**Kick-off memo: brush-writing collaborative arm**

City education and culture departments want a table-mounted, six-axis collaborative arm that writes Chinese characters with an ink brush, for schools, libraries and museums. They buy by tender, in lots that come to about 800 arms a year. Visitors stand beside the arm while it writes, up to eight hours a day.

**What it must do**
- Carry 5 kg at the tool face (50 N downward) at a working radius of 900 mm, so that it can also serve for robotics lessons.
- Turn every axis at 180°/s and repeat a position within ±0.05 mm.
- Write on a sheet 500 mm wide and 300 mm deep that lies on the table, with its near edge 400 mm from the arm's mounting centre. The brush stands upright, leans up to 15° sideways and can be twirled.
- Hold its load in any pose when power fails.
- Meet ISO 10218-1 and ISO/TS 15066 for work beside people.

**What it must fit**
- Table: four M8 bolts on a 132 mm circle.
- Tool face: ISO 9409-1-50-4-M6.
- Brushes: 230 mm long, with handles of 13.5 to 14.5 mm.
- Our control cabinet: 48 V DC on two separately switched lines, and CAN. Mean draw about 150 W.

**Limits**
- At most 30 kg, so that two people can set it up.
- IP54, against splashed ink and paper dust.
- No cable outside the moving arm, and no screw heads showing between base and tool face, so that it wipes clean.
- One technician with hand tools can exchange a joint on site within half a day.

We are a robot builder with our own assembly hall, machining and test benches. Our regular suppliers cover castings, forgings, sheet metal, extrusions, plastics, rubber, gears, grinding, heat treatment, coating, electronics and cable sets.

The designer's answer:

**1. What the load asks of each axis**

The worst case is the arm stretched level.
- The payload alone asks 5 × 9.81 × 0.90 = 44 N m of the shoulder, J2. With the arm's own weight I estimate 119 N m.
- I estimate 49 N m at the elbow, J3, and 11 N m at the first wrist axis, J4.

These totals rest on estimated link masses and need a load test.

**2. Link lengths from the sheet**

The upper arm is 427 mm, the forearm 357 mm, and the last wrist axis stands 116 mm further out: 900 mm together. J2 lies 147 mm above the table.

With an upright brush touching the table, J4 stands 359 − 147 = 212 mm above J2. The links then reach √(784² − 212²) = 755 mm, plus 116 mm, which is 871 mm in the arm's plane. The sheet's far corner is √(700² + 250²) = 743 mm from the mounting centre. At its near edge the elbow bends about 131°, or 138° with the brush leaning 15°, of 160° allowed.

J1 to J3 place the tip, J4 keeps the handle upright, J5 leans it and J6 twirls it. Upper arm and forearm lie in planes 120 mm apart, so they fold past each other.

**3. A strain wave gear in every joint**

- *Direct drive* has no gear play. At 14 kPa of shear in a 60 mm air gap, 119 N m needs a motor 119 / (2π × 0.03² × 14,000) = 1.5 m long.
- *A planetary gear* with 3 arcminutes of play lets the tool move 0.8 mm at 900 mm, against a target of ±0.05 mm.
- *A strain wave gear* has practically no play and leaves its middle open for wires. Holding the flexspline and driving from the 202-tooth ring gives 101:1.

**4. Two joint sizes**

One size would mean fewer kinds of piece. But a large joint weighs about 2.7 kg more than a small one, and three of them at the wrist add about 65 N m at J2. That makes 184 N m, above the large gear's mean limit of 140 N m. So J1 to J3 are large and J4 to J6 small.

| | Large | Small |
|---|---|---|
| Gear, mean / peak | 140 / 204 N m | 14 / 36 N m |
| Motor through gear, 80% efficient | 1.9 × 101 × 0.8 = 154 N m | 0.5 × 101 × 0.8 = 40 N m |
| Worst static load (estimate) | 119 N m | 11 N m |
| Brake through gear, friction ignored | 2.5 × 101 = 252 N m | 0.4 × 101 = 40 N m |

Both motors run at 3200 rpm, which gives 3200 / 101 × 6 = 190°/s. The drives are set to 180°/s.

**5. Keeping the gear's cam true**

The frameless motor is built into a turned casing. A bearing plate pilots in the reducer, and the casing slips onto the plate, each drawn with 0.005 mm of radial play. Within tolerance the casing's play can reach about 0.02 mm, which must be checked against the reducer maker's limit. One circle of screws clamps reducer, plate and casing to a shoulder in the housing: twelve M4 in a large joint, eight M3 in a small one.

The 42CrMo4 motor shaft is hollow. Inside it an aluminium tube turns with the output and brings the output angle to the rear, where one reader sees both encoder rings. The 19-bit output ring resolves 2π × 900 / 524,288 = 0.011 mm at full radius.

**6. Cast links, joined under bands**

The upper arm narrows from 114 to 85 mm, and its cavity widens to about 101 mm behind a 90 mm throat. Milling it means starting from an 8 kg bar and cutting an undercut. I choose A356, gravity die cast round sand cores, for base, housings, arms and elbow. Nominal walls are 3.5 to 5 mm, and only the working faces and holes are machined. J3's full peak stresses the forearm's waist to 204,000 × 32.5 / 427,000 = 16 MPa. That is the plain tube; the screw holes and the housings' openings still need a stress and fatigue calculation.

Flanges with axial bolts would stand out beyond the barrels. Instead a skirt slides over a spigot and radial countersunk M3 screws clamp it. At 2 kN a screw and a friction of 0.1:
- a large seam holds 24 × 2000 × 0.1 × 0.0515 = 247 N m, above the 204 N m peak but below the 252 N m or more at which the brake slips;
- a small seam holds 10 × 2000 × 0.1 × 0.035 = 70 N m, above a wrist joint's 36 N m.

These values hold about the seam's own axis. Where gravity bends a link, its spigots, 12 mm deep in their skirts, share the load with the screws.

Silicone bands cover the screws. At the six turning seams the band has a lip that runs on a PTFE ring.

**7. Wires through the middle**

Wires looped outside would catch sleeves and ink. The bus runs from drive to drive through tubes of 14 and 8 mm bore. It lies loose, so that one turn spreads over 150 mm or more.

One 48 V line feeds the motor bridges and the tool board. The other feeds brakes, gate drivers and controllers. No motor can feed the second line, so when the cabinet opens both, all six brakes close even while the arm is sinking. J2 lifting 140 N m at 180°/s draws 140 × 3.14 / 0.8 / 48 = 11.5 A for about a second. The cabinet therefore needs a slow 10 A fuse.

**8. Holding the brush**

A sprung holder would even out the pressure on the paper, but the 70 mm tuft does that already. The 6061 adapter has a 38 mm deep socket with a vee opposite two M4 set screws. A 14 mm handle sits on J6's axis; handles at either limit sit about 0.33 mm off it, so a new brush needs its tip calibrated.

**9. How the pieces are made at 800 arms a year**

- *Castings (10 per arm):* steel dies and sand cores; then turned or milled, drilled and painted with the fits masked.
- *Flanges, plates, casings, adapter:* turned from 6061-T6. The seats that centre the cam are coaxial within 0.02 mm.
- *Motor shafts:* turned from tube, hardened under the seal, journals ground.
- *Encoder plates, retainers, floor cover:* laser cut from 5052.
- *Caps and elbow cover:* moulded in ABS, with 1° of draft on wells and bosses. Flush TPE rings hide the cap screws.
- *Bands:* compression moulded 0.8 mm under size on the radius, so that they grip.
- *Bought:* reducers, motors, brakes, bearings, encoders, seals, connectors, fasteners and brushes.

**10. Assembly and service**

1. Glue the rotor to its shaft, press on the rear bearing, and fit the shaft into the bearing plate.
2. Glue the stator into the casing, close it with the plate, and add brake, motor encoder ring and pillars.
3. Slide motor and reducer into the housing from the output end and screw them down.
4. Fit output flange with tube, output encoder ring, encoder plate and drive board. Run the joint in with its cap off.
5. Build up from the base: J1, J2, upper arm, J3, elbow, forearm, J4, J5, J6, tool flange. At each seam tighten crosswise, then stretch on the band.
6. Close the caps, fit adapter and brush, and calibrate.

To exchange a joint, the technician opens the caps (for J1 the base's floor cover too, with the base unbolted from the table), unplugs the bus, peels back the bands and undoes the seams. J6 and the tool flange are exchanged as one.

**11. Check against the brief**

| Target | Verdict |
|---|---|
| 900 mm radius | Met: 427 + 357 + 116 |
| 5 kg | To be tested; estimated loads are 119 of 140 N m and 11 of 14 N m |
| 180°/s | Met: the motors allow 190°/s |
| ±0.05 mm | To be tested |
| Sheet, lean and twirl | Met |
| Hold without power | To be tested; brakes give at least twice the estimated load |
| ISO 10218-1, ISO/TS 15066 | Not yet met: see the open points; then to be tested |
| Table | Met: four 9 mm holes for M8 on 132 mm |
| Tool face | Sizes met: four M6 on 50 mm, 63 mm register, 31.5 mm recess; their h8 and H7 fits must still be added to the model |
| Cabinet supply | Open: lines and CAN match, but the cabinet must be shown to give 11.5 A and to have a braking resistor |
| Brush handles | Met: 13.5 to 14.5 mm |
| 150 W mean | To be tested |
| Eight hours a day | To be tested |
| 30 kg | Met: 25.2 kg |
| IP54 | To be tested |
| No outside cables, and no screw heads between base and tool face | Met |
| Joint exchange in half a day | To be tested |

**Weak spots, of which the last two stay open**
- J4 has about 3 N m to spare, so a 5 kg tool's centre may lie only some 60 mm further out than the tool face.
- The peaks of J2 and J3 bend the seams of upper arm and forearm beyond what friction holds. In a hard stop spigots and screw heads bear the load, and the brake can make a large seam slip until its dowel and screws stop it. Stress and shift must be worked out before release; if they are too high, the seams need more screws or deeper spigots.
- A full turn over 150 mm twists the bus by 2400° a metre. It wears if an axis works at the end of its travel all day. A twist test must set how far each axis may turn in daily use, and the controller's ranges must be cut to that.

**Open points, to be closed before release**
- Collisions are sensed from motor current, without torque sensors, so gear friction blurs light contacts. Safety-rated caps on speed and force, set by contact measurements, must keep even a contact sensed late within ISO/TS 15066, and may slow the writing.
- No axis has a hard stop and the controller alone limits travel, so a fault in it could swing the arm into a visitor or close the elbow on a hand. Independent, safety-rated monitoring must hold every axis to the part of its travel that the task needs, since J1's full travel is 360° either way. The model still lacks both this monitoring and the safety-rated caps on speed and force.

design.py (build123d, millimetres) builds the pieces and their assembly, and ends with product, the parts list, where each made piece names the folder of its shop programs. Its other words: bodies: what moves as one, the first standing still; joins: how the copies of a body hold; joints: a tree, each at 0 in the pose drawn; couples: gears, screws, belts and cables; order: each copy with the way it comes from, and how far; show: about six seconds of the product at work; stands: false if it is held, hung or bolted down; mounted: what a wall, door or bench holds; yearly: how many are made in a year; spec: the ratings, loads, sizes and flows of such a product; drives: what moves each axis; tools: tool points with their payload; unit: two parts of one bought reducer or screw; harnesses: wires and cables with their ends, holds and runs, cut to length; tolerances: datums, sizes and fits that matter, by piece. Part 1 of 3:

FILE: design.py
"""Six-axis collaborative arm, 5 kg at 900 mm, with a writing brush."""

import math
from dataclasses import dataclass
from functools import cache

from build123d import *


# Axes
SHOULDER_HEIGHT, UPPER_ARM, FOREARM = 147, 427, 357
LEAN, DROP, TOOL_TURN = 19, 24, 58  # upper arm from upright, forearm below level, tool socket about J6

# Seams: a skirt over a spigot, with radial screws under a band; heights count from the skirt's shoulder
SEAM, SKIRT, SPIGOT_STOP, PORT_FLANGE = 9, 8, 4, 5
BAND_WIDTH, RING_WIDTH, BAND_THICK, BAND_CROWN, RING_CROWN = 8.7, 6, 1.5, 0.5, 0.3
SKIRT_WALL, SPIGOT_WALL, SEAM_SCREW_AT = 4, 6.5, 3
SEAM_HEAD, SEAM_HEAD_HEIGHT, SEAM_HEAD_RIM = 5.5, 1.65, 0.4  # ISO 14581 M3; its rim is sunk too, so that the band lies flat
DOWEL, DOWEL_LENGTH, STACK_DOWEL = 3, 8, 16
SEAM_GROOVE, LIP_REACH, LIP_PRESS = -2.6, 1.6, 0.35
PLAY, TIGHT, BOND, LEAD_IN = 0.02, 0.005, 0.03, 0.5  # on the radius: slip fit, bearing seat, glue line; chamfer
PILOT_PLAY, SEAM_PLAY, WIDE_PLAY = 0.005, 0.015, 0.06  # on the radius: what centres the cam; seams, which their screws draw shut; rims that locate nothing
BAND_STRETCH = 0.8  # what bands are moulded under size
EDGE_BREAK = 0.4  # on cut edges that a hand meets

# Caps
SLANT, CAP_WALL, CAP_EDGE, DISH_DEPTH, DISH_SLOPE = 26, 2.2, 5, 2.5, 6
GASKET, GASKET_GLAND, GASKET_WIDTH, CAP_GAP, CAP_LIP = 3.3, 2.2, 3.2, 0.4, 1
CAP_BOSS, CAP_WELL, CAP_FLOOR, PLUG_LENGTH, DRAFT = 8.6, 6, 2, 4, 1
CAP_ANGLES, LUG, LUG_HEIGHT, LUG_PROUD = (27, -27, 117, -117), 8, 7, 1  # two lugs under the high side of the rim, two with posts under the low side
TRIM_WIDTH, TRIM, TRIM_STRETCH, PLUG_SQUEEZE = 7.8, 0.8, 0.5, 0.35
NAIL_NOTCH, NAIL_DEPTH, PRY_NOTCH, PRY_DEPTH, NOTCH_REACH = 5, 1.2, 6, 1, 1.5  # widths, depths, and how far both reach under their covers

# Heights in a joint, from the axis of its port toward its cap; the same in both sizes
GEAR_BACK, SEAL_WIDTH, FLANGE, SEAT_TOP = -33, 4, 4, -10
SEAT = GEAR_BACK + 2 * FLANGE
FRONT_BEARING, BEARING_WIDTH, BEARING_SECTION, TUBE_BEARING_WIDTH = -33.5, 7, 6, 4
SEAL_BACK, SHAFT_SHOULDER = FRONT_BEARING - 2, FRONT_BEARING + BEARING_WIDTH
PILOT, RETAINER, RETAINER_NIP, RETAINER_SCREWS = 1.5, 2, 0.15, 4
HEAD_UNDER = 0.25  # the casing screws' heads, under the face that the reducer is clamped to
END_TURNS, AIR_GAP, PRELOAD_GAP = 4.5, 0.5, 1
ROTOR_YOKE, ROTOR_WEB, ROTOR_HUB = 3, 4, 2.5
CAM_LENGTH, CAM_RECESS, CAM_WEB, CAM_SCREWS = 12, 3, 2.5, 4
BRAKE_HEIGHT, BRAKE_SINK, SHAFT_FLAT, HUB_TEETH = 14, 3, 0.6, 6
TRACK_SCREW, TRACK_SCREW_AT, NUT, THREAD_UNDER = 3, 2, 2.5, 2
ENCODER_GAP, READER, CARRIER, BOARD_LIFT, BOARD, PILLAR, PAD = 0.5, 3.5, 3, 4, 1.6, 28, 3
CORD, CORD_GROOVE, CORD_DEPTH = 1.5, 2, 1.15
PILLAR_START, BOARD_START, READER_SCREWS = 60, 45, (245, 295)
TIE_HOLE, TIE_SPAN, BRAKE_SOCKET, ENCODER_SOCKET = 2.7, 8, -6.5, 3.5
GROMMET_LIP, CLIP_WALL, CLIP_GRIP, CLIP_WIDTH, CLIP_TAIL, CLIP_TIE = 0.8, 1.5, 4, 6, 13, -10

# Links: outlines as (radius, distance from the waist)
UPPER_ARM_ROWS = [(42.5, 0), (43, 21), (46, 57), (51, 90), (56, 125)]
FOREARM_ROWS = [(32.5, 0), (33.5, 29), (37, 68)]
LINK_WALL = 5
ELBOW_SEAM, ELBOW_END, ELBOW_EDGE, ELBOW_REACH, ELBOW_WRAP = 46, 57, 2.5, 44, 60
ELBOW_COVER, ELBOW_MOUTH, ELBOW_LIP, COVER_RIM = 52, 48, 8, 7.5
COVER_CORD, COVER_GROOVE, COVER_GROOVE_DEPTH, COVER_GROOVE_AT, COVER_BEAD, COVER_RAMP = 2, 2.7, 1.4, -6.4, 0.15, 2.9

# Base: 149 foot with four M8 bolts on a 132 circle
FOOT, FOOT_EDGE, FOOT_BOLTS, FOOT_PAD, FOOT_POCKET, FOOT_BORE, FLARE_TOP = 74.5, 10, 66, 12, 8.5, 48, 64
FLOOR_COVER, FLOOR_SHEET, FLOOR_RECESS, FLOOR_SCREWS, FLOOR_SCREW_COUNT, FLOOR_SEAL = 60, 2, 4.5, 55.5, 8, 50.75
INLET_GLAND, INLET_GLAND_DEPTH, INLET_THREAD, INLET_SCREW = 11.7, 1.2, 23, 2.5
INLET_HEIGHT, INLET_FACE, INLET_BOSS, INLET_BORE, INLET_SCREWS, INLET_FLANGE, INLET_DEPTH = 34, 73, 19, 20, 14, 3, 18
INLET_WALL, INLET_PINS, EARTH_AT, EARTH_HEIGHT, EARTH_LUG, TIE_MOUNT, TIE_MOUNT_AT = 11, 6, 42, 18, 14, 3.5, 18

# Tool flange: ISO 9409-1-50-4-M6
TOOL_FACE, TOOL_BODY, TOOL_REGISTER, TOOL_RECESS, TOOL_RECESS_DEPTH, TOOL_BOLTS = -105, -100, 31.5, 15.75, 6, 25
FITTING_HEIGHT, FITTING_SEAT, FITTING_WELL, FITTING_LENGTH = -86, 37.5, 11, 8
TOOL_FLOOR, TOOL_BOARD, TOOL_BOARD_LIFT, TOOL_BOARD_SCREWS, TOOL_BOARD_START = -92, 27, 3, 23.5, 26
BUTTON_ANGLES, TOOL_SOCKETS, TOOL_BUS_SOCKET, TOOL_TIE = (90, 180), 11, -16.5, -6.5

# Brush and its adapter
ADAPTER_DISC, ADAPTER_END, ADAPTER_NECK = -119, -167, 15
ADAPTER_GRIP, ADAPTER_PILOT, BRUSH_TOP, CLAMP_SCREWS = 5, 4, -129, (-140, -158)
BRUSH_BORE, VEE_RELIEF, VEE_ANGLE, BRUSH_LEAD_IN = 7.4, 5, 40, 2
BRUSH, FERRULE_TOP, FERRULE_END, FERRULE, TUFT, BRUSH_TIP = 7, -216, -289, 12, 15.5, -359

PITCH = {2: 0.4, 2.5: 0.45, 3: 0.5, 4: 0.7, 6: 1, 8: 1, 10: 0.5, 17: 1}  # from M8 on, the fine threads of panel fittings and lock nuts
CLEAR = {2: 2.4, 2.5: 2.9, 3: 3.4, 4: 4.5, 6: 6.6, 8: 9}
HEAD = {2: 3.8, 2.5: 4.5, 3: 5.5, 4: 7, 6: 10, 8: 13}
SUNK_HEAD = {2: 4.48, 2.5: 5.6, 3: 6.72}  # ISO 10642


@dataclass(eq=False)
class Size:
    """One of the two sizes of joint. Round sizes are radii; z is the joint's axis and x its port's."""

    name: str
    belly: float  # the barrel at its widest
    rim: float  # the barrel and the port at their seams
    nose: float  # from the port's axis to the output end
    port: float  # from the joint's axis to the port's shoulder
    top: float  # the cap's face
    parting: float  # the slanted rim, on the axis
    reach: float  # half the height of the port's blend
    dish: float
    wall: float
    seam_screws: int
    gear: float  # the reducer's outer ring
    gear_bolts: float
    spline: float  # its circular spline
    spline_bolts: float
    spline_proud: float
    teeth: float  # its pitch circle
    bolt: float
    bolts: int
    cam_screw: float
    o_ring: float
    shaft: float
    shaft_bore: float
    stator: float
    rotor: float
    stack: float
    stator_front: float
    casing: float
    lead_notch: float  # width
    brake: float
    brake_bolts: float
    pillars: float
    tube: float
    tube_journal: float
    tube_bore: float
    tube_bearing: float
    clip: float  # the shaft's snap ring: thickness, width, and the depth of its groove
    clip_width: float
    clip_groove: float
    nut: float  # across its flats
    output_track: float
    motor_track: float
    board: float
    board_flat: float
    board_hole: float
    tube_socket: float  # the mouth of the socket for the bus that comes through the tube
    motor_socket: float
    pegs: tuple  # holes for the sockets' pegs: x, y, diameter
    bridges: tuple  # the middle of each half bridge: x, y, angle
    pad: tuple  # the thermal pad under it: length, width
    tie: float
    bundle: float  # of the bus
    plate_flat: float
    posts: float  # the circle of the cap's screws, and of the board's
    low_lug: float

    def __post_init__(self):
        self.skirt = self.rim - BAND_THICK
        self.spigot = self.skirt - SKIRT_WALL
        self.throat = self.spigot - SPIGOT_WALL
        self.dowel = self.spigot - SPIGOT_WALL / 2
        self.seam = -self.nose - SEAM
        self.offset = self.port - self.seam
        self.flange_back = self.seam - SPIGOT_STOP
        self.flange_rim = 3 - self.nose
        self.gear_front = 8 - self.nose
        self.spline_front = self.gear_front - self.spline_proud
        self.cam_front = self.spline_front + 1
        self.shaft_front = self.cam_front + CAM_RECESS + CAM_WEB
        self.cam_bolts = (self.shaft + self.shaft_bore) / 2
        self.bearing = self.shaft + BEARING_SECTION
        self.retainer_bolts = self.bearing + 3
        self.pilot = self.spline + 0.5
        self.seal = self.shaft + 5
        self.tail = self.shaft - 0.5
        self.seat_bore = self.casing + 0.5
        self.stator_back = self.stator_front + self.stack
        self.lead = self.stator - 1.8
        self.rear_bearing = self.stator_back + 6
        self.casing_back = self.rear_bearing + BEARING_WIDTH + PRELOAD_GAP + 2
        self.brake_back = self.casing_back + BRAKE_HEIGHT
        self.shaft_back = self.brake_back + 6
        self.tube_seat = self.shaft_back - TUBE_BEARING_WIDTH - 1.5
        self.tracks = self.shaft_back + 4
        self.tube_back = self.tracks + NUT + 0.5
        self.reader = self.motor_track + 3
        self.carrier = self.tracks + ENCODER_GAP + READER
        self.board_at = self.carrier + CARRIER + BOARD_LIFT
        self.cap_seat = self.low_lug + PILLAR
        self.port_plane = Plane((self.port, 0, 0), x_dir=(0, 1, 0), z_dir=(1, 0, 0))
        self.rim_plane = Plane.XY.offset(self.parting).rotated((0, -SLANT, 0))


LARGE = Size(
    "Large", belly=60, rim=57, nose=65, port=71, top=78, parting=42, reach=63, dish=40, wall=4, seam_screws=24,
    gear=55, gear_bolts=51, spline=42.5, spline_bolts=38.5, spline_proud=10, teeth=32, bolt=4, bolts=12, cam_screw=2.5, o_ring=45.75,  # size 25 hat unit
    shaft=15, shaft_bore=10.5, stator=42.5, rotor=30, stack=22, stator_front=-21, casing=46, lead_notch=11, brake=36, brake_bolts=32, pillars=42,
    tube=9.5, tube_journal=8.5, tube_bore=7, tube_bearing=11.5, clip=1.5, clip_width=2.3, clip_groove=0.5, nut=20, output_track=19, motor_track=27,
    board=49, board_flat=35, board_hole=10, tube_socket=33, motor_socket=31, tie=14, bundle=1.9, plate_flat=41, posts=45, low_lug=27,
    pegs=tuple((x, y, 3) for x in (30.42, -37.58) for y in (-2.35, 2.35)), bridges=((-24.5, 16, 90), (0, 23.5, 0), (16.5, 16, 90)), pad=(18, 6),
)
SMALL = Size(
    "Small", belly=42, rim=40.5, nose=57, port=50, top=72, parting=36, reach=48, dish=26, wall=3.5, seam_screws=10,
    gear=35, gear_bolts=32, spline=25, spline_bolts=22, spline_proud=7, teeth=18, bolt=3, bolts=8, cam_screw=2, o_ring=27.75,  # size 14 hat unit
    shaft=10, shaft_bore=6.5, stator=25, rotor=16, stack=14, stator_front=-19, casing=28.5, lead_notch=7, brake=22, brake_bolts=19, pillars=25.5,
    tube=6, tube_journal=5, tube_bore=4, tube_bearing=7.5, clip=1.2, clip_width=1.75, clip_groove=0.4, nut=12, output_track=13, motor_track=19,
    board=34.5, board_flat=25, board_hole=7, tube_socket=21, motor_socket=25, tie=10, bundle=1.4, plate_flat=26, posts=30.5, low_lug=19,
    pegs=((-2.5, 21.78, 1.7), (2.5, 21.78, 1.7)), bridges=((-15, 14, 90), (0, 18.3, 0), (12, 12, 270)), pad=(10, 4),
)
BASE_SEAM = SHOULDER_HEIGHT + LARGE.seam
BASE_PLANE = Plane.XY.offset(BASE_SEAM)
INLET_PLANE = Plane((0, -INLET_FACE, INLET_HEIGHT), x_dir=(1, 0, 0), z_dir=(0, -1, 0))
ELBOW_PLANE = Plane((0, 0, -ELBOW_SEAM), x_dir=(1, 0, 0), z_dir=(0, 0, -1))
PRY_AT = ELBOW_COVER - NOTCH_REACH + PRY_NOTCH / 2
UPPER_ARM_HALF = UPPER_ARM / 2 - LARGE.port
FOREARM_HALF = (FOREARM - LARGE.port - SMALL.port) / 2


# ---------------------------------------------------------------- sections and holes


def polar(radius, angle):
    return radius * math.cos(math.radians(angle)), radius * math.sin(math.radians(angle))


def chamfered(corners):
    """Corners (radius, height); one with a third number is chamfered by that much."""
    points = []
    for k, (r, z, *cut) in enumerate(corners):
        if not cut:
            points.append((r, z))
            continue
        for other in (corners[k - 1], corners[(k + 1) % len(corners)]):
            share = cut[0] / math.dist((r, z), other[:2])
            points.append((r + (other[0] - r) * share, z + (other[1] - z) * share))
    return points


def section(corners, plane=Plane.XY):
    """The half section of a round piece about the plane's z axis."""
    with BuildSketch(Plane(plane.origin, x_dir=plane.x_dir, z_dir=-plane.y_dir)) as sketch:
        with BuildLine():
            Polyline(chamfered(corners), close=True)
        make_face()
    return sketch.sketch


def ring(inner, outer, low, high):
    return [(inner, low), (outer, low), (outer, high), (inner, high)]


def bolt_circle(radius, z, count, facing=1, start=0, plane=Plane.XY):
    """Places on a circle, with z out of the face: up (1) or down (-1)."""
    return [plane.location * Rot(0, 0, start + k * 360 / count) * Pos(radius, 0, z) * Rot(0 if facing > 0 else 180, 0, 0) for k in range(count)]


def radial(radius, z, angles, plane=Plane.XY):
    """Places on a round face, with z outward."""
    return [plane.location * Rot(0, 0, angle) * Pos(radius, 0, z) * Rot(0, 90, 0) for angle in angles]


@dataclass
class Holes:
    places: list
    d: float
    depth: float
    tap: float = 0
    thread: float = 0
    sink: float = 0
    reamed: bool = False


def tapped(places, size, thread):
    return Holes(places, size - PITCH[size], thread + 2 * PITCH[size], size, thread)


def drill(*patterns):
    """Cuts holes in the piece that is being built; blind ones end in the drill's point."""
    for h in patterns:
        mouth, point = (h.tap or h.d) / 2, h.d / 2 * math.tan(math.radians(31))
        side = [(0, 1), (h.sink / 2 + 1, 1), (mouth, mouth - h.sink / 2)] if h.sink else [(0, 0.1), (mouth, 0.1)]
        if h.tap:
            side += [(mouth, -h.thread), (h.d / 2, -h.thread)]
        cutter = revolve(section([*side, (h.d / 2, -h.depth), (0, -h.depth - point)]), mode=Mode.PRIVATE)
        with Locations(*h.places):
            add(cutter, mode=Mode.SUBTRACT)


# ---------------------------------------------------------------- seams


def seam_places(j, radius, plane):
    """At 2 kN each the screws take up the play and clamp the skirt on the spigot; a large seam holds the joint's peak torque by friction alone."""
    return radial(radius, SEAM_SCREW_AT, [(k + 0.5) * 360 / j.seam_screws for k in range(j.seam_screws)], plane)


def skirt_outline(j):
    return [(0, 0), (j.skirt, 0), (j.skirt, SKIRT, 0.3), (0, SKIRT)]


def skirt_bore(j):
    return [(0, -SPIGOT_STOP), (j.spigot, -SPIGOT_STOP), (j.spigot, SKIRT - LEAD_IN), (j.spigot + LEAD_IN, SKIRT), (0, SKIRT)]


def seam_groove(j):
    """For an O-ring on the spigot, inboard of the screws."""
    return ring(j.spigot - 1, j.spigot + 1.1, SEAM_GROOVE, SEAM_GROOVE + CORD_GROOVE)


def skirt_holes(j, plane):
    return [Holes(seam_places(j, j.skirt - SEAM_HEAD_RIM, plane), 3.2, SKIRT_WALL + 1, sink=SEAM_HEAD),
            Holes(bolt_circle(j.dowel, -SPIGOT_STOP, 1, plane=plane), DOWEL + 0.05, PORT_FLANGE + 1, reamed=True)]


def spigot_holes(j, plane):
    return [tapped(seam_places(j, j.spigot, plane), 3, SPIGOT_WALL + 1),
            Holes(bolt_circle(j.dowel, -SPIGOT_STOP, 1, -1, plane=plane), DOWEL - 0.02, 5.5, reamed=True)]


def add_skirt(j, plane):
    """The female half of a seam, on the piece that is being built."""
    axis = Axis(plane.origin, plane.z_dir)
    revolve(section(skirt_outline(j), plane), axis)
    revolve(section(skirt_bore(j), plane), axis, mode=Mode.SUBTRACT)
    revolve(section(seam_groove(j), plane), axis, mode=Mode.SUBTRACT)
    drill(*skirt_holes(j, plane))


def band_bore(j, width):
    """On a turning seam the band has a lip, which runs on the wear ring."""
    bore = j.skirt - BAND_STRETCH
    if width == RING_WIDTH:
        return [(bore, 0), (bore, width)]
    return [(bore, 0), (bore, SKIRT), (bore - LIP_REACH, SEAM - 0.1), (bore - LIP_REACH + 0.3, SEAM + LIP_PRESS), (bore - 0.1, width)]


def make_band(j, width, crown=BAND_CROWN):
    with BuildPart() as band:
        with BuildSketch(Plane.XZ):
            with BuildLine():
                Polyline((j.rim, 0), *band_bore(j, width), (j.rim, width))
                if crown:
                    ThreePointArc((j.rim, 0), (j.rim + crown, width / 2), (j.rim, width))
                else:
                    Line((j.rim, 0), (j.rim, width))
            make_face()
        revolve()
    return band.part


def wear_ring_outline(j):
    inner, outer = j.spigot + 0.4, j.skirt + 0.08
    return [(inner, -j.nose), (outer, -j.nose), (outer, j.flange_rim, LEAD_IN), (inner, j.flange_rim)]


def make_wear_ring(j):
    """Captive behind the skirt; the band's lip keeps it on its seat, should the press fit creep."""
    with BuildPart() as wiper:
        revolve(section(wear_ring_outline(j)))
    return wiper.part


# ---------------------------------------------------------------- housings, caps and links


def barrel_radius(j, z, nose=None):
    """A barrel's side is one arc, from its belly to the rim at its nose."""
    fall = j.belly - j.rim
    arc = ((nose or j.nose) ** 2 + fall**2) / (2 * fall)
    return j.belly - arc + math.sqrt(arc**2 - z**2)


def tee(radius, low, high, mouth, port, reach, wrap=85, crown=0):
    """A barrel of radius(z) and a port along x, joined by a blend that is tangent to both. crown makes cones of the barrel's ends."""
    with BuildPart() as barrel:
        with BuildSketch(Plane.XZ):
            with BuildLine():
                side = ThreePointArc((-radius(low), low), (-radius(0), 0), (-radius(high), high))
                Polyline(side @ 1, (0, high + crown), (0, low - crown), side @ 0)
            make_face()
        revolve()
    rails, count, steps = [], 48, 8
    for k in range(count):
        down, across = polar(1, k * 360 / count)
        z = -reach * down
        start, foot = Vector(port, mouth * across, -mouth * down), Vector(*polar(radius(z), wrap * across), z)
        normal = Vector(*polar(1, wrap * across), radius(z - 0.5) - radius(z + 0.5))
        rails.append((start, start + Vector((foot - start).dot(normal) / normal.X, 0, 0), foot))
    rows = [[a * (1 - s) ** 2 + b * 2 * s * (1 - s) + c * s**2 for a, b, c in rails] for s in (k / steps for k in range(steps + 1))]
    blend = Shell.make_loft([Wire([Edge.make_spline(row, periodic=True, parameters=list(range(count + 1)))]) for row in rows]).face()
    lip, root = blend.edges().filter_by(lambda edge: edge.is_closed).sort_by(SortBy.LENGTH)
    *ends, belly = barrel.faces().sort_by(SortBy.AREA)
    return Solid(Shell([belly.make_holes([Wire([root])]), blend, Face(Wire([lip])), *ends]))


def housing_skin(j, more=0, crown=0):
    return tee(lambda z: barrel_radius(j, z), -j.nose - more, j.top + more, j.rim, j.port, j.reach, crown=crown)


def cap_places(j, z=0):
    return [Rot(0, 0, angle) * Pos(j.posts, 0, z) for angle in CAP_ANGLES]


def lug_places(j):
    return cap_places(j, j.cap_seat)[:2] + cap_places(j, j.low_lug)[2:]


def cap_lug(stock):
    """A boss for a cap screw, on a web that runs out to the wall"""
    with BuildPart() as lug:
        with BuildSketch(Plane.XY.offset(-LUG_HEIGHT)):
            SlotCenterPoint((LUG, 0), (0, 0), LUG)
        extrude(amount=LUG_HEIGHT - LUG_PROUD)
        with BuildSketch(Plane.XY.offset(-LUG_PROUD)):
            Circle(LUG / 2)
        extrude(amount=LUG_PROUD + stock)
    return lug.part


@cache
def housing_room(j, stock=0):
    """What the core leaves free: the barrel above the reducer's seat, and the port. stock: left on the lugs."""
    lug = cap_lug(stock)
    inner_face, mouth = -SPIGOT_STOP - PORT_FLANGE, j.rim - j.wall
    with BuildPart() as room:
        add(tee(lambda z: barrel_radius(j, z) - j.wall, -j.nose, j.top + 1, mouth, j.port + inner_face, j.reach - 5))
        revolve(section([(mouth - 3, inner_face + 1), (mouth + 3, inner_face + 1), (mouth + 3, inner_face - 5)], j.port_plane), Axis.X, mode=Mode.SUBTRACT)
        revolve(section([(0, j.seam), (j.gear + 4, j.seam), (j.gear + 4, SEAT_TOP + 4), (j.gear + 2.5, SEAT_TOP + 4), (j.gear - 1.5, SEAT_TOP), (0, SEAT_TOP)]), mode=Mode.SUBTRACT)
        revolve(section(ring(0, j.throat, inner_face, SKIRT + 4), j.port_plane), Axis.X)
        with Locations(*lug_places(j)):
            add(lug, mode=Mode.SUBTRACT)
    return room.part


def housing_bore(j):
    return [(0, -j.nose), (j.skirt + 0.3, -j.nose), (j.skirt, 0.3 - j.nose), (j.skirt, j.flange_rim - LEAD_IN), (j.skirt - LEAD_IN, j.flange_rim),
            (j.gear, j.flange_rim + 1), (j.gear, SEAT), (j.seat_bore, SEAT, LEAD_IN), (j.seat_bore, SEAT_TOP + 1), (0, SEAT_TOP + 1)]


def between_bolts(j, z, count, facing, start):
    return bolt_circle(j.gear_bolts, z, count, facing, start + 180 / j.bolts)


def stack_dowel_places(j, z, facing=-1):
    """One pin, fast in the motor casing, clocks housing, casing, bearing plate and reducer."""
    return between_bolts(j, z, 1, facing, 180)


def seat_holes(j):
    return [tapped(bolt_circle(j.gear_bolts, SEAT, j.bolts, -1), j.bolt, 2.5 * j.bolt), Holes(stack_dowel_places(j, SEAT), DOWEL + 0.2, FLANGE + 1)]


def lug_holes(j):
    return tapped(lug_places(j), 3, LUG_HEIGHT + 1)


def make_housing(j):
    with BuildPart() as housing:
        add(housing_skin(j))
        add(housing_room(j), mode=Mode.SUBTRACT)
        split(bisect_by=j.rim_plane, keep=Keep.BOTTOM)
        revolve(section(housing_bore(j)), mode=Mode.SUBTRACT)
        drill(*seat_holes(j), lug_holes(j))
        add_skirt(j, j.port_plane)
    return housing.part


def dished(j, top, inset=0):
    """The corners of a dished face, from outside to the axis."""
    edge = j.dish + inset * DISH_DEPTH / DISH_SLOPE / 2
    return [(edge, top - inset), (edge - DISH_SLOPE, top - inset - DISH_DEPTH), (0, top - inset - DISH_DEPTH)]


def cap_section(j, inset=0):
    top = j.top - inset
    with BuildSketch(Plane.XZ) as sketch:
        with BuildLine():
            side = ThreePointArc(*[(barrel_radius(j, z) - inset, z) for z in (0, top / 2, top)])
            Polyline(side @ 1, *dished(j, j.top, inset), (0, 0), side @ 0)
        make_face()
        fillet(sketch.vertices().group_by(Axis.Y)[-1].sort_by(Axis.X)[-1], CAP_EDGE - inset)
        fillet(sketch.vertices().filter_by_position(Axis.X, 1, j.dish + 1), 4)
    return sketch.sketch


def taper(height):
    return height * math.tan(math.radians(DRAFT))


def cap_well(j):
    """A screw's well in the cap, with the hole through its floor."""
    floor = j.cap_seat + CAP_FLOOR
    with BuildPart() as well:
        revolve(section([(0, j.cap_seat), (CLEAR[3] / 2, j.cap_seat), (CLEAR[3] / 2 + taper(CAP_FLOOR), floor), (CAP_WELL / 2, floor),
                         (CAP_WELL / 2 + taper(j.top + 1 - floor), j.top + 1), (0, j.top + 1)]))
    return well.part


def cap_boss(j):
    root = j.top - 1
    with BuildPart() as boss:
        revolve(section([(0, j.cap_seat), (CAP_BOSS / 2, j.cap_seat), (CAP_BOSS / 2 + taper(root - j.cap_seat), root), (0, root)]))
    return boss.part


def cap_room(j):
    """The inside of a cap, with the rebate for the gasket behind its lip."""
    with BuildPart() as room:
        revolve(cap_section(j, CAP_LIP))
        split(bisect_by=j.rim_plane.offset(GASKET_GLAND), keep=Keep.BOTTOM)
        revolve(cap_section(j, CAP_WALL))
    return room.part


def screw_cover_outline(j, stretch=0):
    inner, outer = j.posts - TRIM_WIDTH / 2 - stretch, j.posts + TRIM_WIDTH / 2
    return [(inner + taper(TRIM), -TRIM), (outer - taper(TRIM), -TRIM), (outer, 0), (inner, 0)]


def cap_skin(j):
    with BuildPart() as skin:
        revolve(cap_section(j))
        revolve(section(screw_cover_outline(j), Plane.XY.offset(j.top)), mode=Mode.SUBTRACT)
        with BuildSketch(Plane.XY.offset(j.top)):
            SlotCenterPoint((j.dish - DISH_SLOPE, 0), (j.posts - TRIM_WIDTH / 2 + NOTCH_REACH - NAIL_NOTCH / 2, 0), NAIL_NOTCH)  # lets a nail under the screw cover
        extrude(amount=-NAIL_DEPTH, mode=Mode.SUBTRACT)
    return skin.part


def make_cap(j):
    with BuildPart() as cap:
        add(cap_skin(j))
        add(cap_room(j), mode=Mode.SUBTRACT)
        split(bisect_by=j.rim_plane.offset(CAP_GAP))
        boss, well = cap_boss(j), cap_well(j)
        with Locations(*cap_places(j)):
            add(boss)
            add(well, mode=Mode.SUBTRACT)
    return cap.part


def make_screw_cover(j):
    """A flush ring between the dish and the edge of the cap; its four plugs seal the screws' wells"""
    mouth = CAP_WELL / 2 + taper(j.top - TRIM - j.cap_seat - CAP_FLOOR)
    with BuildPart() as cover:
        revolve(section(screw_cover_outline(j, TRIM_STRETCH)))
        with BuildSketch(Plane.XY.offset(-TRIM)):
            with Locations(*cap_places(j)):
                Circle(mouth + PLUG_SQUEEZE)
        extrude(amount=TRIM - PLUG_LENGTH, taper=DRAFT)
        chamfer(cover.edges().group_by(Axis.Z)[0], LEAD_IN)
        with BuildSketch(Plane.XY.offset(-PLUG_LENGTH)):
            with Locations(*cap_places(j)):
                Circle(mouth - TRIM)
        extrude(amount=PLUG_LENGTH - TRIM, taper=DRAFT, mode=Mode.SUBTRACT)
    return cover.part


def gasket_section(j, inner):
    """The barrel from behind the cap's lip inward; inner is the inset of its bore."""
    side = lambda inset: [(barrel_radius(j, z) - inset, z) for z in (0, j.top / 2, j.top)]
    with BuildSketch(Plane.XZ) as sketch:
        with BuildLine():
            outside, inside = ThreePointArc(*side(CAP_LIP)), ThreePointArc(*side(inner))
            Line(outside @ 0, inside @ 0)
            Line(outside @ 1, inside @ 1)
        make_face()
    return sketch.sketch


def make_gasket(j):
    """Closed-cell foam, squeezed by a third"""
    with BuildPart() as gasket:
        revolve(gasket_section(j, CAP_LIP + GASKET_WIDTH))
        split(bisect_by=j.rim_plane)
        split(bisect_by=j.rim_plane.offset(GASKET), keep=Keep.BOTTOM)
    return gasket.part


def waisted(rows, ends):
    """The section of a link, alike on both sides of its waist: a spline through the rows, then straight through the corners of the end."""
    mirrored = lambda points: [(r, -z) for r, z in points[::-1] if z]
    with BuildSketch(Plane.XZ) as sketch:
        with BuildLine():
            Spline(*mirrored(rows), *rows)
            Polyline(rows[-1], *ends, *mirrored(ends), *mirrored(rows[-1:]))
        make_face()
    return sketch.sketch


def link_planes(half):
    return [Plane.XY.offset(-half), Plane((0, 0, half), x_dir=(-1, 0, 0), z_dir=(0, 0, -1))]


def link_room(j, rows, half):
    inside = [(r - LINK_WALL, z) for r, z in rows if z < half - 30] + [(j.rim - LINK_WALL - 1.5, half - 20)]
    return waisted(inside, [(j.throat, half - 13), (j.throat, half + 10), (0, half + 10)])


def make_link(j, rows, half):
    """The waisted body of the upper arm or the forearm; at each end a lip covers the end of the skirt."""
    lip, floor, end, spigot = half - RING_WIDTH, half - SEAM, half + SPIGOT_STOP, j.spigot - SEAM_PLAY
    with BuildPart() as link:
        revolve(waisted([*rows, (j.rim, lip)], [(j.skirt + 0.2, lip), (j.skirt + 0.2, floor), (spigot, floor), (spigot, end - LEAD_IN), (spigot - LEAD_IN, end), (0, end)]))
        revolve(link_room(j, rows, half), mode=Mode.SUBTRACT)
        for plane in link_planes(half):
            drill(*spigot_holes(j, plane))
    return link.part


def make_upper_arm():
    return make_link(LARGE, UPPER_ARM_ROWS, UPPER_ARM_HALF)


def make_forearm():
    return make_link(SMALL, FOREARM_ROWS, FOREARM_HALF)


def elbow_radius(z):
    return barrel_radius(LARGE, z, ELBOW_SEAM)


def elbow_skin():
    with BuildPart() as skin:
        add(tee(elbow_radius, -ELBOW_SEAM, ELBOW_END, SMALL.rim, LARGE.port, ELBOW_REACH, ELBOW_WRAP))
        fillet(skin.edges().sort_by(Axis.Z)[-1], ELBOW_EDGE)
    return skin.part


def elbow_room(mouth=ELBOW_MOUTH):
    inner_face = -SPIGOT_STOP - PORT_FLANGE
    with BuildPart() as room:
        with BuildSketch(Plane.XZ) as profile:
            with BuildLine():
                side = ThreePointArc(*[(LARGE.wall - elbow_radius(z), z) for z in (-ELBOW_SEAM - inner_face, 0, ELBOW_END - ELBOW_LIP)])
                Polyline(side @ 1, (0, (side @ 1).Y), (0, (side @ 0).Y), side @ 0)
            make_face()
            fillet(profile.vertices().sort_by(Axis.X)[:2], 2)
        revolve()
        revolve(section(ring(0, mouth, 0, ELBOW_END + 4)))
        revolve(section(ring(0, LARGE.throat, inner_face, SKIRT + 4), ELBOW_PLANE))
        revolve(section(ring(0, SMALL.throat, -LARGE.port / 2, SKIRT + 4), LARGE.port_plane), Axis.X)
    return room.part


def elbow_recess():
    rim, floor = ELBOW_COVER + 0.3, ELBOW_END - CAP_WALL
    return [(0, floor), (rim, floor), (rim, ELBOW_END - EDGE_BREAK), (rim + EDGE_BREAK, ELBOW_END), (0, ELBOW_END)]


def make_elbow():
    with BuildPart() as elbow:
        add(elbow_skin())
        add(elbow_room(), mode=Mode.SUBTRACT)
        revolve(section(elbow_recess()), mode=Mode.SUBTRACT)
        groove = ELBOW_END + COVER_GROOVE_AT
        revolve(section(ring(0, ELBOW_MOUTH + COVER_GROOVE_DEPTH, groove, groove + COVER_GROOVE)), mode=Mode.SUBTRACT)
        with BuildSketch(Plane.XY.offset(ELBOW_END)):
            SlotCenterPoint((LARGE.belly, 0), (PRY_AT, 0), PRY_NOTCH)  # on the forearm's side
        extrude(amount=-CAP_WALL - PRY_DEPTH, mode=Mode.SUBTRACT)
        add_skirt(LARGE, ELBOW_PLANE)
        add_skirt(SMALL, LARGE.port_plane)
    return elbow.part


def make_elbow_cover():
    """Its rim squeezes an O-ring by 15%, and a bead (22%) snaps in behind that; a blade in the elbow's notch prises it out."""
    rim, under, end = ELBOW_MOUTH - 0.3, -CAP_WALL, -CAP_WALL - COVER_RIM
    crest = end + COVER_RAMP
    with BuildPart() as cover:
        revolve(section([(ELBOW_COVER, under), (ELBOW_COVER - taper(CAP_WALL), 0, 0.4), *dished(LARGE, 0), *dished(LARGE, 0, CAP_WALL)[::-1],
                         (rim - 1.6, under), (rim - 1.5, end), (rim - 0.3, end), (rim + COVER_BEAD, crest), (rim + COVER_BEAD, crest + 0.5), (rim, crest + 1), (rim, under)]))
        fillet(cover.edges().filter_by(GeomType.CIRCLE).filter_by(lambda edge: edge.radius < LARGE.dish + 1), 4)
    return cover.part


# ---------------------------------------------------------------- base


def base_section(below, above):
    """The flared foot, closed by the corners below and above it."""
    with BuildSketch(Plane.XZ) as sketch:
        with BuildLine():
            flare = TangentArc((LARGE.rim, FLARE_TOP), (FOOT, FOOT_EDGE), tangent=(0, -1))
            Polyline(flare @ 0, *above, *below, flare @ 1)
        make_face()
        fillet(sketch.vertices().sort_by_distance((FOOT, FOOT_EDGE))[0], 8)
    return sketch.sketch


def inlet_boss():
    with BuildPart() as boss:
        revolve(section([(0, -24), (INLET_BOSS + 2, -24), (INLET_BOSS, 0), (0, 0)], INLET_PLANE), Axis(INLET_PLANE.origin, INLET_PLANE.z_dir))
    return boss.part


def base_room():
    inner, ceiling = LARGE.rim - LARGE.wall, BASE_SEAM - SPIGOT_STOP - PORT_FLANGE
    with BuildPart() as room:
        revolve(section([(0, -4), (FOOT_BORE, -4), (FOOT_BORE, FOOT_PAD), (inner, EARTH_HEIGHT), (inner, ceiling, 2), (LARGE.throat, ceiling),
                         (LARGE.throat, BASE_SEAM + SKIRT + 4), (0, BASE_SEAM + SKIRT + 4)]))
        revolve(section([(0, -30), (INLET_SCREWS + 1, -30), (INLET_SCREWS + 1, -INLET_WALL, 2), (0, -INLET_WALL)], INLET_PLANE), Axis(INLET_PLANE.origin, INLET_PLANE.z_dir))
        with BuildSketch(Plane.XY.offset(EARTH_HEIGHT)):
            SlotCenterPoint((inner, 0), (EARTH_AT, 0), EARTH_LUG)
        extrude(amount=EARTH_LUG, mode=Mode.SUBTRACT)
    return room.part


def floor_places(z):
    return bolt_circle(FLOOR_SCREWS, z, FLOOR_SCREW_COUNT, -1, 180 / FLOOR_SCREW_COUNT)


def foot_holes():
    return [Holes(bolt_circle(FOOT_BOLTS, 0, 4, -1, 45), CLEAR[8], FOOT_PAD + 1),
            Holes(bolt_circle(FOOT_BOLTS, 0, 2, -1), 6, 7, reamed=True),
            tapped(floor_places(FLOOR_RECESS), 3, 7.5)]


def earth_hole():
    return tapped(bolt_circle(EARTH_AT, EARTH_HEIGHT, 1, -1), 4, 9)


def inlet_holes():
    return [Holes([INLET_PLANE.location], INLET_BORE, INLET_WALL + 1), tapped(bolt_circle(INLET_SCREWS, 0, 4, 1, 45, INLET_PLANE), INLET_SCREW, 6.5)]


def make_base():
    with BuildPart() as base:
        revolve(base_section([(0, 0), (FOOT - EDGE_BREAK, 0), (FOOT, EDGE_BREAK)], [(LARGE.rim, BASE_SEAM), (0, BASE_SEAM)]))
        add(inlet_boss())
        add(base_room(), mode=Mode.SUBTRACT)
        revolve(section(ring(0, FLOOR_COVER + 0.3, 0, FLOOR_RECESS)), mode=Mode.SUBTRACT)
        revolve(section(ring(FLOOR_SEAL - CORD_GROOVE / 2, FLOOR_SEAL + CORD_GROOVE / 2, 0, FLOOR_RECESS + CORD_DEPTH)), mode=Mode.SUBTRACT)
        with BuildSketch(INLET_PLANE):
            Circle(INLET_GLAND)
        extrude(amount=-INLET_GLAND_DEPTH, mode=Mode.SUBTRACT)
        with BuildSketch(Plane.XY.offset(FOOT_PAD)):
            with PolarLocations(FOOT, 4, 45):
                SlotCenterToCenter(2 * (FOOT - FOOT_BOLTS), 2 * FOOT_POCKET)
        extrude(amount=FLARE_TOP, mode=Mode.SUBTRACT)
        drill(*foot_holes(), earth_hole(), *inlet_holes())
        add_skirt(LARGE, BASE_PLANE)
    return base.part


def make_floor_cover():
    with BuildPart() as cover:
        with BuildSketch():
            Circle(FLOOR_COVER)
            with PolarLocations(FLOOR_SCREWS, FLOOR_SCREW_COUNT, 180 / FLOOR_SCREW_COUNT):
                Circle(CLEAR[3] / 2, mode=Mode.SUBTRACT)
        extrude(amount=FLOOR_SHEET)
    return cover.part


def make_inlet():
    """M23 flange receptacle, 26 square."""
    with BuildPart() as inlet:
        with BuildSketch():
            RectangleRounded(26, 26, 3)
            with PolarLocations(INLET_SCREWS, 4, 45):
                Circle(INLET_SCREW / 2 + 0.1, mode=Mode.SUBTRACT)
        extrude(amount=INLET_FLANGE)
        revolve(section([(0, -INLET_DEPTH), (INLET_BORE / 2 - 0.1, -INLET_DEPTH, LEAD_IN), (INLET_BORE / 2 - 0.1, 0), (10.5, 0), (10.5, 10),
                         (INLET_THREAD / 2, 10), (INLET_THREAD / 2, 22, LEAD_IN), (9.5, 22), (9.5, 8), (0, 8)]))
        with BuildSketch(Plane.XY.offset(8)):
            Circle(1)
            with PolarLocations(INLET_PINS, 8):
                Circle(0.5)
        extrude(amount=9)
    return inlet.part


def make_tie_mount():
    with BuildPart() as mount:
        with BuildSketch():
            RectangleRounded(12.5, 12.5, 1)
        extrude(amount=TIE_MOUNT)
        with Locations((0, 0, TIE_MOUNT / 2)):
            Box(12.5, 3.2, 1.4, mode=Mode.SUBTRACT)
    return mount.part


# ---------------------------------------------------------------- the made pieces of a joint


def output_flange_outline(j):
    rim, pilot = j.spigot - SEAM_PLAY, j.spline + PLAY
    return [(j.tube_journal, j.flange_back), (rim, j.flange_back, 1), (rim, j.flange_rim, LEAD_IN), (pilot, j.flange_rim, LEAD_IN),
            (pilot, j.spline_front), (j.tube_journal, j.spline_front, LEAD_IN)]


def output_flange_holes(j):
    return Holes(bolt_circle(j.spline_bolts, j.flange_back, j.bolts, -1), CLEAR[j.bolt], j.spline_front - j.flange_back + 0.5)


def make_output_flange(j):
    with BuildPart() as flange:
        revolve(section(output_flange_outline(j)))
        drill(output_flange_holes(j), *spigot_holes(j, Plane.XY.offset(j.seam)))
    return flange.part


def cable_tube_outline(j):
    """A nut on its threaded end clamps the output encoder ring and the bearing's inner ring against the shoulder."""
    bonded, journal = j.tube_journal - PLAY, j.tube_journal - PILOT_PLAY
    return [(j.tube_bore, j.flange_back), (bonded, j.flange_back, 0.3), (bonded, j.spline_front), (j.tube, j.spline_front), (j.tube, j.tube_seat, 0.3),
            (journal, j.tube_seat), (journal, j.tube_back, 0.3), (j.tube_bore, j.tube_back)]


def make_cable_tube(j):
    with BuildPart() as tube:
        revolve(section(cable_tube_outline(j)))
    return tube.part


def bearing_plate_outline(j):
    front, flange, floor, end = SEAL_BACK - SEAL_WIDTH, GEAR_BACK + FLANGE, SHAFT_SHOULDER - RETAINER_NIP, j.stator_front - 0.5
    boss, pilot, rim, spigot, pocket, web = j.teeth - 1, j.pilot - PILOT_PLAY, j.gear - WIDE_PLAY, j.stator + BOND - PILOT_PLAY, j.stator - 2, j.shaft + 3.5
    return [(j.seal, front, LEAD_IN), (boss, front, LEAD_IN), (boss, GEAR_BACK - PILOT), (pilot, GEAR_BACK - PILOT, 0.3), (pilot, GEAR_BACK), (rim, GEAR_BACK), (rim, flange, 0.3),
            (spigot, flange), (spigot, end, LEAD_IN), (pocket, end), (pocket, floor), (j.bearing - TIGHT, floor, LEAD_IN), (j.bearing - TIGHT, FRONT_BEARING),
            (web, FRONT_BEARING), (web, SEAL_BACK), (j.seal, SEAL_BACK)]


def gear_bolt_holes(j, z):
    return Holes(bolt_circle(j.gear_bolts, z, j.bolts, -1), CLEAR[j.bolt], FLANGE + 0.5)


def plate_flange_holes(j):
    """For the reducer's screws, the two screws that keep the motor shut, and the dowel."""
    return [gear_bolt_holes(j, GEAR_BACK), Holes(between_bolts(j, GEAR_BACK + HEAD_UNDER, 2, -1, 90), CLEAR[2], FLANGE + 0.5, sink=SUNK_HEAD[2]),
            Holes(stack_dowel_places(j, GEAR_BACK), DOWEL + 0.05, FLANGE + 1.5, reamed=True)]


def casing_flange_holes(j):
    front = SEAT - FLANGE
    return [gear_bolt_holes(j, front), tapped(between_bolts(j, front, 2, -1, 90), 2, FLANGE + 1), Holes(stack_dowel_places(j, front), DOWEL - 0.02, FLANGE + 1.5, reamed=True)]


def retainer_threads(j):
    return tapped(bolt_circle(j.retainer_bolts, SHAFT_SHOULDER - RETAINER_NIP, RETAINER_SCREWS), 2, 5)


def make_bearing_plate(j):
    """Carries the fixed bearing and the shaft seal. Its pilot centres it in the reducer, and its spigot centres the casing, so that the cam runs true to the gear's axis."""
    with BuildPart() as plate:
        revolve(section(bearing_plate_outline(j)))
        revolve(section(ring(j.o_ring - CORD_GROOVE / 2, j.o_ring + CORD_GROOVE / 2, GEAR_BACK, GEAR_BACK + CORD_DEPTH)), mode=Mode.SUBTRACT)
        drill(*plate_flange_holes(j), retainer_threads(j))
    return plate.part


def retainer_outline(j):
    with BuildSketch() as sketch:
        Circle(j.retainer_bolts + 3.5)
        Circle(j.bearing - 1.5, mode=Mode.SUBTRACT)
    return sketch.sketch


def retainer_holes(j):
    return Holes(bolt_circle(j.retainer_bolts, RETAINER, RETAINER_SCREWS), CLEAR[2], RETAINER + 1, sink=SUNK_HEAD[2])


def make_bearing_retainer(j):
    """Clamps the front bearing's outer ring, which takes the cam's thrust both ways (250 N when a large brake stops the arm)."""
    with BuildPart() as retainer:
        extrude(retainer_outline(j), RETAINER)
        drill(retainer_holes(j))
    return retainer.part


def casing_outline(j):
    front, rim, bore, step = SEAT - FLANGE, j.gear - WIDE_PLAY, j.stator + BOND, j.stator - 2
    floor, lip = j.rear_bearing + BEARING_WIDTH + PRELOAD_GAP, j.bearing - 3
    return [(bore, front, LEAD_IN), (rim, front, 0.3), (rim, SEAT, LEAD_IN), (j.casing, SEAT), (j.casing, j.casing_back, LEAD_IN), (lip, j.casing_back), (lip, floor),
            (j.bearing + TIGHT, floor), (j.bearing + TIGHT, j.rear_bearing, LEAD_IN), (step, j.rear_bearing), (step, j.stator_back), (bore, j.stator_back)]


def casing_holes(j):
    return [tapped(bolt_circle(j.brake_bolts, j.casing_back, 3), 2.5, 6.5), tapped(bolt_circle(j.pillars, j.casing_back, 3, 1, PILLAR_START), 3, 7.5)]


def make_motor_casing(j):
    with BuildPart() as casing:
        revolve(section(casing_outline(j)))
        with BuildSketch(Plane.XY.offset(j.casing_back)):
            SlotCenterPoint((0, j.casing), (0, j.lead), j.lead_notch)
        extrude(amount=j.stator_back - LEAD_IN - j.casing_back, mode=Mode.SUBTRACT)
        drill(*casing_holes(j), *casing_flange_holes(j))
    return casing.part


def shaft_outline(j, stock=0):
    """stock: left on the two journals for grinding."""
    journal, seat, collar, bore = j.shaft + TIGHT + stock, j.shaft + 1, j.shaft + 2, j.tube_bearing + PILOT_PLAY
    hub, floor = j.casing_back + 1, j.tube_seat - 1  # the tube's bearing floats in the bore
    return [(j.shaft_bore, j.shaft_front), (journal, j.shaft_front, 0.3 + stock), (journal, SHAFT_SHOULDER), (seat, SHAFT_SHOULDER, 0.3), (seat, j.stator_back), (collar, j.stator_back),
            (collar, j.stator_back + 3), (seat, j.stator_back + 3), (seat, j.rear_bearing), (journal, j.rear_bearing), (journal, hub), (j.tail, hub),
            (j.tail, j.shaft_back, 0.3), (bore, j.shaft_back, 0.3), (bore, floor), (j.shaft_bore, floor)]


def shaft_groove(j):
    return ring(j.shaft - j.clip_groove, j.shaft + 1, FRONT_BEARING - j.clip - 0.05, FRONT_BEARING)


def shaft_holes(j):
    return tapped(bolt_circle(j.cam_bolts, j.shaft_front, CAM_SCREWS, -1), j.cam_screw, 4.5)


def make_motor_shaft(j):
    with BuildPart() as shaft:
        revolve(section(shaft_outline(j)))
        revolve(section(shaft_groove(j)), mode=Mode.SUBTRACT)
        with Locations((j.tail - SHAFT_FLAT, 0, j.casing_back + 1)):
            Box(j.shaft, j.shaft, j.shaft_back - j.casing_back, align=(Align.MIN, Align.CENTER, Align.MIN), mode=Mode.SUBTRACT)  # drives the brake's hub
        drill(shaft_holes(j))
    return shaft.part


def lug_ways(j):
    """Room for the housing's lugs, the posts and the cap's bosses."""
    with BuildSketch() as sketch:
        with Locations(*cap_places(j)):
            SlotCenterPoint((LUG, 0), (0, 0), CAP_BOSS + 1)
    return sketch.sketch


def board_outline(j):
    """A disc with a flat for each cable that passes it: toward the port, the motor's leads, and the brake's and encoder's."""
    ways = lug_ways(j)
    with BuildSketch() as sketch:
        Circle(j.board)
        with Locations((j.board_flat, 0)):
            Rectangle(2 * j.board, 2 * j.board_flat, align=(Align.MAX, Align.CENTER), mode=Mode.INTERSECT)
        Circle(j.board_hole, mode=Mode.SUBTRACT)
        add(ways, mode=Mode.SUBTRACT)
    return sketch.sketch


def reader_places(j, z):
    return [Pos(*polar(j.motor_track - 2, angle), z) for angle in READER_SCREWS]


def carrier_holes(j):
    return [Holes(bolt_circle(j.pillars, CARRIER, 3, 1, PILLAR_START), CLEAR[3], CARRIER + 1, sink=SUNK_HEAD[3]),
            Holes(reader_places(j, CARRIER), CLEAR[2.5], CARRIER + 1, sink=SUNK_HEAD[2.5]),
            tapped(bolt_circle(j.posts, CARRIER, 4, 1, BOARD_START), 3, CARRIER + 1)]


def carrier_outline(j):
    ways, left, right = lug_ways(j), lug_places(j)[2].position.X, 0.3 * j.pillars
    with BuildSketch() as sketch:
        Circle(j.board)
        with Locations((j.plate_flat, 0)):
            Rectangle(2 * j.board, 2 * j.board + 1, align=(Align.MAX, Align.CENTER), mode=Mode.INTERSECT)
        with Locations(((left + right) / 2, 0)), PolarLocations(j.board, 2, 90):
            RectangleRounded(2 * (j.board - j.brake + 1), right - left, 3, mode=Mode.SUBTRACT)  # ways for the leads
        add(ways, mode=Mode.SUBTRACT)
        Circle(j.board_hole + 1, mode=Mode.SUBTRACT)
    return sketch.sketch


def make_encoder_plate(j):
    """Carries the encoder's reader below and the drive board above, whose heat it leads down the pillars; the cap doesn't touch it."""
    with BuildPart() as plate:
        extrude(carrier_outline(j), CARRIER)
        drill(*carrier_holes(j))
    return plate.part


def tie_holes(j):
    return [(-j.tie, side * TIE_SPAN / 2) for side in (-1, 1)]


def make_drive_board(j):
    with BuildPart() as board:
        extrude(board_outline(j), BOARD)
        with PolarLocations(j.posts, 4, BOARD_START):
            Hole(1.6)
        with Locations(*tie_holes(j)):
            Hole(TIE_HOLE / 2)
        for x, y, peg in j.pegs:
            with Locations((x, y)):
                Hole(peg / 2)
    return board.part


# ---------------------------------------------------------------- the bought pieces of a joint


def make_ring(inner, outer, height):
    with BuildPart() as piece:
        revolve(section(ring(inner, outer, 0, height)))
    return piece.part


def make_flexspline(j):
    """The hat, with the outer ring of the crossed roller bearing on its brim, and a centring recess in the brim."""
    cup, rim, race = j.teeth - 0.1, j.gear - PLAY, (j.gear_front + GEAR_BACK - 3) / 2
    inner, recess = j.spline + 0.2, GEAR_BACK - PILOT - 0.5
    with BuildPart() as hat:
        revolve(section([(cup - 0.4, j.cam_front), (cup, j.cam_front), (cup, recess - 0.5), (inner, recess - 0.5), (inner, race + 3), (inner + 3, race), (inner, race - 3),
                         (inner, j.gear_front), (rim, j.gear_front, 0.3), (rim, GEAR_BACK, LEAD_IN), (j.pilot, GEAR_BACK, 0.2), (j.pilot, recess), (cup - 0.4, recess)]))
        with PolarLocations(j.gear_bolts, j.bolts):
            Hole(CLEAR[j.bolt] / 2)
        drill(Holes(stack_dowel_places(j, GEAR_BACK, 1), DOWEL + 0.2, FLANGE + 1))
    return hat.part


def spline_holes(j):
    return tapped(bolt_circle(j.spline_bolts, j.spline_front, j.bolts, -1), j.bolt, 11)


def make_circular_spline(j):
    """The rigid ring, with the inner ring and the rollers of the crossed roller bearing."""
    back, race = GEAR_BACK - 3, (j.gear_front + GEAR_BACK - 3) / 2
    with BuildPart() as spline:
        revolve(section([(j.teeth, j.spline_front), (j.spline, j.spline_front, LEAD_IN), (j.spline, race - 3), (j.spline + 3.1, race), (j.spline, race + 3), (j.spline, back),
                         (j.teeth + 1, back), (j.teeth + 1, j.gear_front), (j.teeth, j.gear_front)]))
        drill(spline_holes(j))
    return spline.part

def make_wave_generator(j):
    web, back, hub, bore = j.cam_front + CAM_RECESS, j.cam_front + CAM_LENGTH, j.shaft + 3, j.shaft + TIGHT + PILOT_PLAY
    with BuildPart() as cam:
        revolve(section([(j.shaft_bore, web), (j.shaft + 1, web), (j.shaft + 1, j.cam_front), (j.teeth - 0.6, j.cam_front), (j.teeth - 0.6, j.gear_front), (hub, j.gear_front),
                         (hub, back), (bore, back, LEAD_IN), (bore, j.shaft_front), (j.shaft_bore, j.shaft_front)]))
        with PolarLocations(j.cam_bolts, CAM_SCREWS):
            Hole(CLEAR[j.cam_screw] / 2, -j.cam_front)
    return cam.part


def make_stator(j):
    bore, coil, back = j.rotor + AIR_GAP, j.stator - 2.7, j.stator_back + END_TURNS
    with BuildPart() as stator:
        revolve(section([(bore, j.stator_front), (bore + 1, j.stator_front), (bore + 1, j.stator_front - END_TURNS, 1.5), (coil, j.stator_front - END_TURNS, 1.5), (coil, j.stator_front),
                         (j.stator, j.stator_front), (j.stator, j.stator_back, LEAD_IN), (coil, j.stator_back), (coil, back, 1), (bore + 1, back, 1.5), (bore + 1, j.stator_back), (bore, j.stator_back)]))
        with Locations((0, j.stator - 0.8, j.stator_back)):
            Box(j.lead_notch - 3, 3, END_TURNS, align=(Align.CENTER, Align.MAX, Align.MIN))  # where the leads leave
    return stator.part


def make_rotor(j):
    """Sixteen magnets on a steel yoke; in the large size a web joins the yoke to the hub."""
    iron, seat, recess = j.rotor - 1.5, j.shaft + 1, (j.stack - ROTOR_WEB) / 2
    with BuildPart() as rotor:
        with BuildSketch(Plane.XY.offset(j.stator_front)):
            Circle(iron)
            with PolarLocations(iron, 16):
                Rectangle(2.4, 0.3 * j.rotor)  # magnets
            Circle(seat + BOND, mode=Mode.SUBTRACT)
        extrude(amount=j.stack)
        if j is LARGE:
            for low in (j.stator_front, j.stator_back - recess):
                revolve(section(ring(seat + ROTOR_HUB, iron - ROTOR_YOKE, low, low + recess)), mode=Mode.SUBTRACT)
    return rotor.part


def raceway(bore, outside, width, play=0):
    """Where a ball bearing's rings part; the row of balls stands with the inner ring"""
    land, ball = bore + 0.35 * (outside - bore) + play, 0.25 * width
    return [(land, 0), (land, width / 2 - ball), (land + ball, width / 2), (land, width / 2 + ball), (land, width)]


def make_inner_ring(bore, outside, width):
    with BuildPart() as race:
        revolve(section([(bore, width, 0.3), (bore, 0, 0.3), *raceway(bore, outside, width)]))
    return race.part


def make_outer_ring(bore, outside, width):
    with BuildPart() as race:
        revolve(section([(outside, width, 0.3), (outside, 0, 0.3), *raceway(bore, outside, width, 0.05)]))
    return race.part


def make_shaft_seal(j):
    lip = j.shaft + TIGHT
    with BuildPart() as seal:
        revolve(section([(lip, 1), (lip + 1, 0.5), (lip + 2, SEAL_WIDTH - 1), (j.seal - 1.2, SEAL_WIDTH - 1), (j.seal - 1.2, 0), (j.seal, 0), (j.seal, SEAL_WIDTH, LEAD_IN), (lip + 1, SEAL_WIDTH), (lip, 1.6)]))
    return seal.part


def make_o_ring(bore, cord=CORD):
    with BuildPart() as seal:
        Torus((bore + cord) / 2, cord / 2)
    return seal.part


def make_circlip(j):
    with BuildPart() as clip:
        inside = j.shaft - j.clip_groove
        revolve(section(ring(inside, inside + j.clip_width, 0, j.clip)), revolution_arc=340)
    return clip.part


def make_brake(j):
    """Magnet, armature and end plate; the friction disc runs between the last two."""
    bore, slot = j.shaft + 3.5, j.brake_bolts - 2.7
    with BuildPart() as brake:
        revolve(section([(bore, 0), (j.brake, 0, LEAD_IN), (j.brake, BRAKE_HEIGHT, 0.3), (bore, BRAKE_HEIGHT), (bore, 12), (slot, 12), (slot, 10), (bore, 10)]))
        with Locations((0, 0, BRAKE_HEIGHT)):
            with PolarLocations(j.brake_bolts, 3):
                CounterBoreHole(CLEAR[2.5] / 2, 2.4, BRAKE_SINK)
    return brake.part


def flatted_bore(j, play):
    with BuildSketch() as sketch:
        Circle(j.tail + play)
        with Locations((j.tail - SHAFT_FLAT + play, 0)):
            Rectangle(j.shaft, j.shaft, align=(Align.MIN, Align.CENTER), mode=Mode.SUBTRACT)
    return sketch.sketch


def hub_spline(j, play=0):
    with BuildSketch() as sketch:
        Circle(j.shaft + 1.5 + play)
        with PolarLocations(j.shaft + 1.5, HUB_TEETH):
            Rectangle(3 + 2 * play, 4 + 2 * play)
    return sketch.sketch


def make_brake_hub(j):
    with BuildPart() as hub:
        extrude(hub_spline(j), BRAKE_HEIGHT)
        extrude(flatted_bore(j, PLAY), BRAKE_HEIGHT, mode=Mode.SUBTRACT)
    return hub.part


def make_brake_disc(j):
    """Slides on the hub's teeth, 0.1 each way, so that armature and end plate clamp both its faces and no force goes into the shaft."""
    with BuildPart() as lining:
        revolve(section(ring(0, j.brake_bolts - 3.2, 10.1, 11.9)))
        extrude(hub_spline(j, 0.05), BRAKE_HEIGHT, mode=Mode.SUBTRACT)
    return lining.part


def track_screw_hole(j):
    return tapped(radial(j.shaft + 3, TRACK_SCREW_AT, [0]), 2.5, 4.2)


def make_motor_track(j):
    """Stops on the brake's hub; a set screw on the shaft's flat holds both."""
    height, floor, rim = j.tracks - j.brake_back - 1, j.shaft_back - j.brake_back - 1, j.output_track + 1
    with BuildPart() as track:
        revolve(section([(0, 0), (j.shaft + 3, 0), (j.shaft + 3, 3.5), (j.motor_track, 3.5), (j.motor_track, height), (rim, height), (rim, floor), (0, floor)]))
        extrude(flatted_bore(j, PLAY), height, mode=Mode.SUBTRACT)
        drill(track_screw_hole(j))
    return track.part


def make_output_track(j):
    """Its hub stands on the inner ring of the tube's bearing, which sets the reader's gap."""
    foot, hub, under = j.tube_seat + TUBE_BEARING_WIDTH, j.tube_journal + 0.8, j.tracks - READER
    with BuildPart() as track:
        revolve(section([(j.tube_journal, foot, 0.2), (hub, foot), (hub, under), (j.output_track, under), (j.output_track, j.tracks), (j.tube_journal, j.tracks)]))
    return track.part


def make_encoder_nut(j):
    with BuildPart() as nut:
        with BuildSketch():
            RegularPolygon(j.nut / 2, 6, major_radius=False)
            Circle(j.tube_journal, mode=Mode.SUBTRACT)
        extrude(amount=NUT)
    return nut.part


def reader_holes(j):
    return tapped(reader_places(j, READER), 2.5, READER)


def make_reader(j):
    with BuildPart() as reader:
        revolve(section(ring(j.tube_journal + 4, j.reader, 0, READER), Plane.XY.rotated((0, 0, 225))), revolution_arc=90)
        drill(reader_holes(j))
    return reader.part


def make_grommet(j):
    bore, grip = j.tube_bore - 0.8, j.tube_bore + 0.15
    with BuildPart() as grommet:
        revolve(section([(bore, -4), (grip, -4, 0.3), (grip, 0), (j.tube_journal + 0.5, 0), (j.tube_journal + 0.5, 1.5), (bore, 1.5, 1)]))
    return grommet.part


def make_board_grommet(j):
    """Covers the edge of the board's hole, where the bus turns down into the tube."""
    bore, lip, low, high = j.board_hole - 1.2, j.board_hole + 1, -GROMMET_LIP, BOARD + GROMMET_LIP
    with BuildPart() as grommet:
        revolve(section([(bore, low, LEAD_IN), (lip, low), (lip, 0), (j.board_hole, 0), (j.board_hole, BOARD), (lip, BOARD), (lip, high), (bore, high, GROMMET_LIP)]))
    return grommet.part


def make_thermal_pad(j):
    with BuildPart() as pad:
        with BuildSketch():
            Rectangle(*j.pad)
        extrude(amount=PAD)
    return pad.part


def make_edge_clip(j):
    """Tied to the bus on the bench; in the joint it is only pushed onto the encoder plate's edge, and pulled off again."""
    with BuildPart() as clip:
        with BuildSketch(Plane.XZ):
            with BuildLine():
                Polyline(chamfered([(0, 0), (-CLIP_GRIP, 0, LEAD_IN), (-CLIP_GRIP, -CLIP_WALL), (0, -CLIP_WALL), (0, -CLIP_TAIL), (CLIP_WALL, -CLIP_TAIL, LEAD_IN),
                                    (CLIP_WALL, CARRIER + CLIP_WALL, 1), (-CLIP_GRIP, CARRIER + CLIP_WALL), (-CLIP_GRIP, CARRIER, LEAD_IN), (0, CARRIER)]), close=True)
            make_face()
        extrude(amount=CLIP_WIDTH / 2, both=True)
        with BuildSketch(Plane.XY.offset(CLIP_TIE)):
            with Locations((CLIP_WALL + j.bundle, 0)):
                Circle(j.bundle + 0.8)
                Circle(j.bundle, mode=Mode.SUBTRACT)
        extrude(amount=1.25, both=True)
    return clip.part
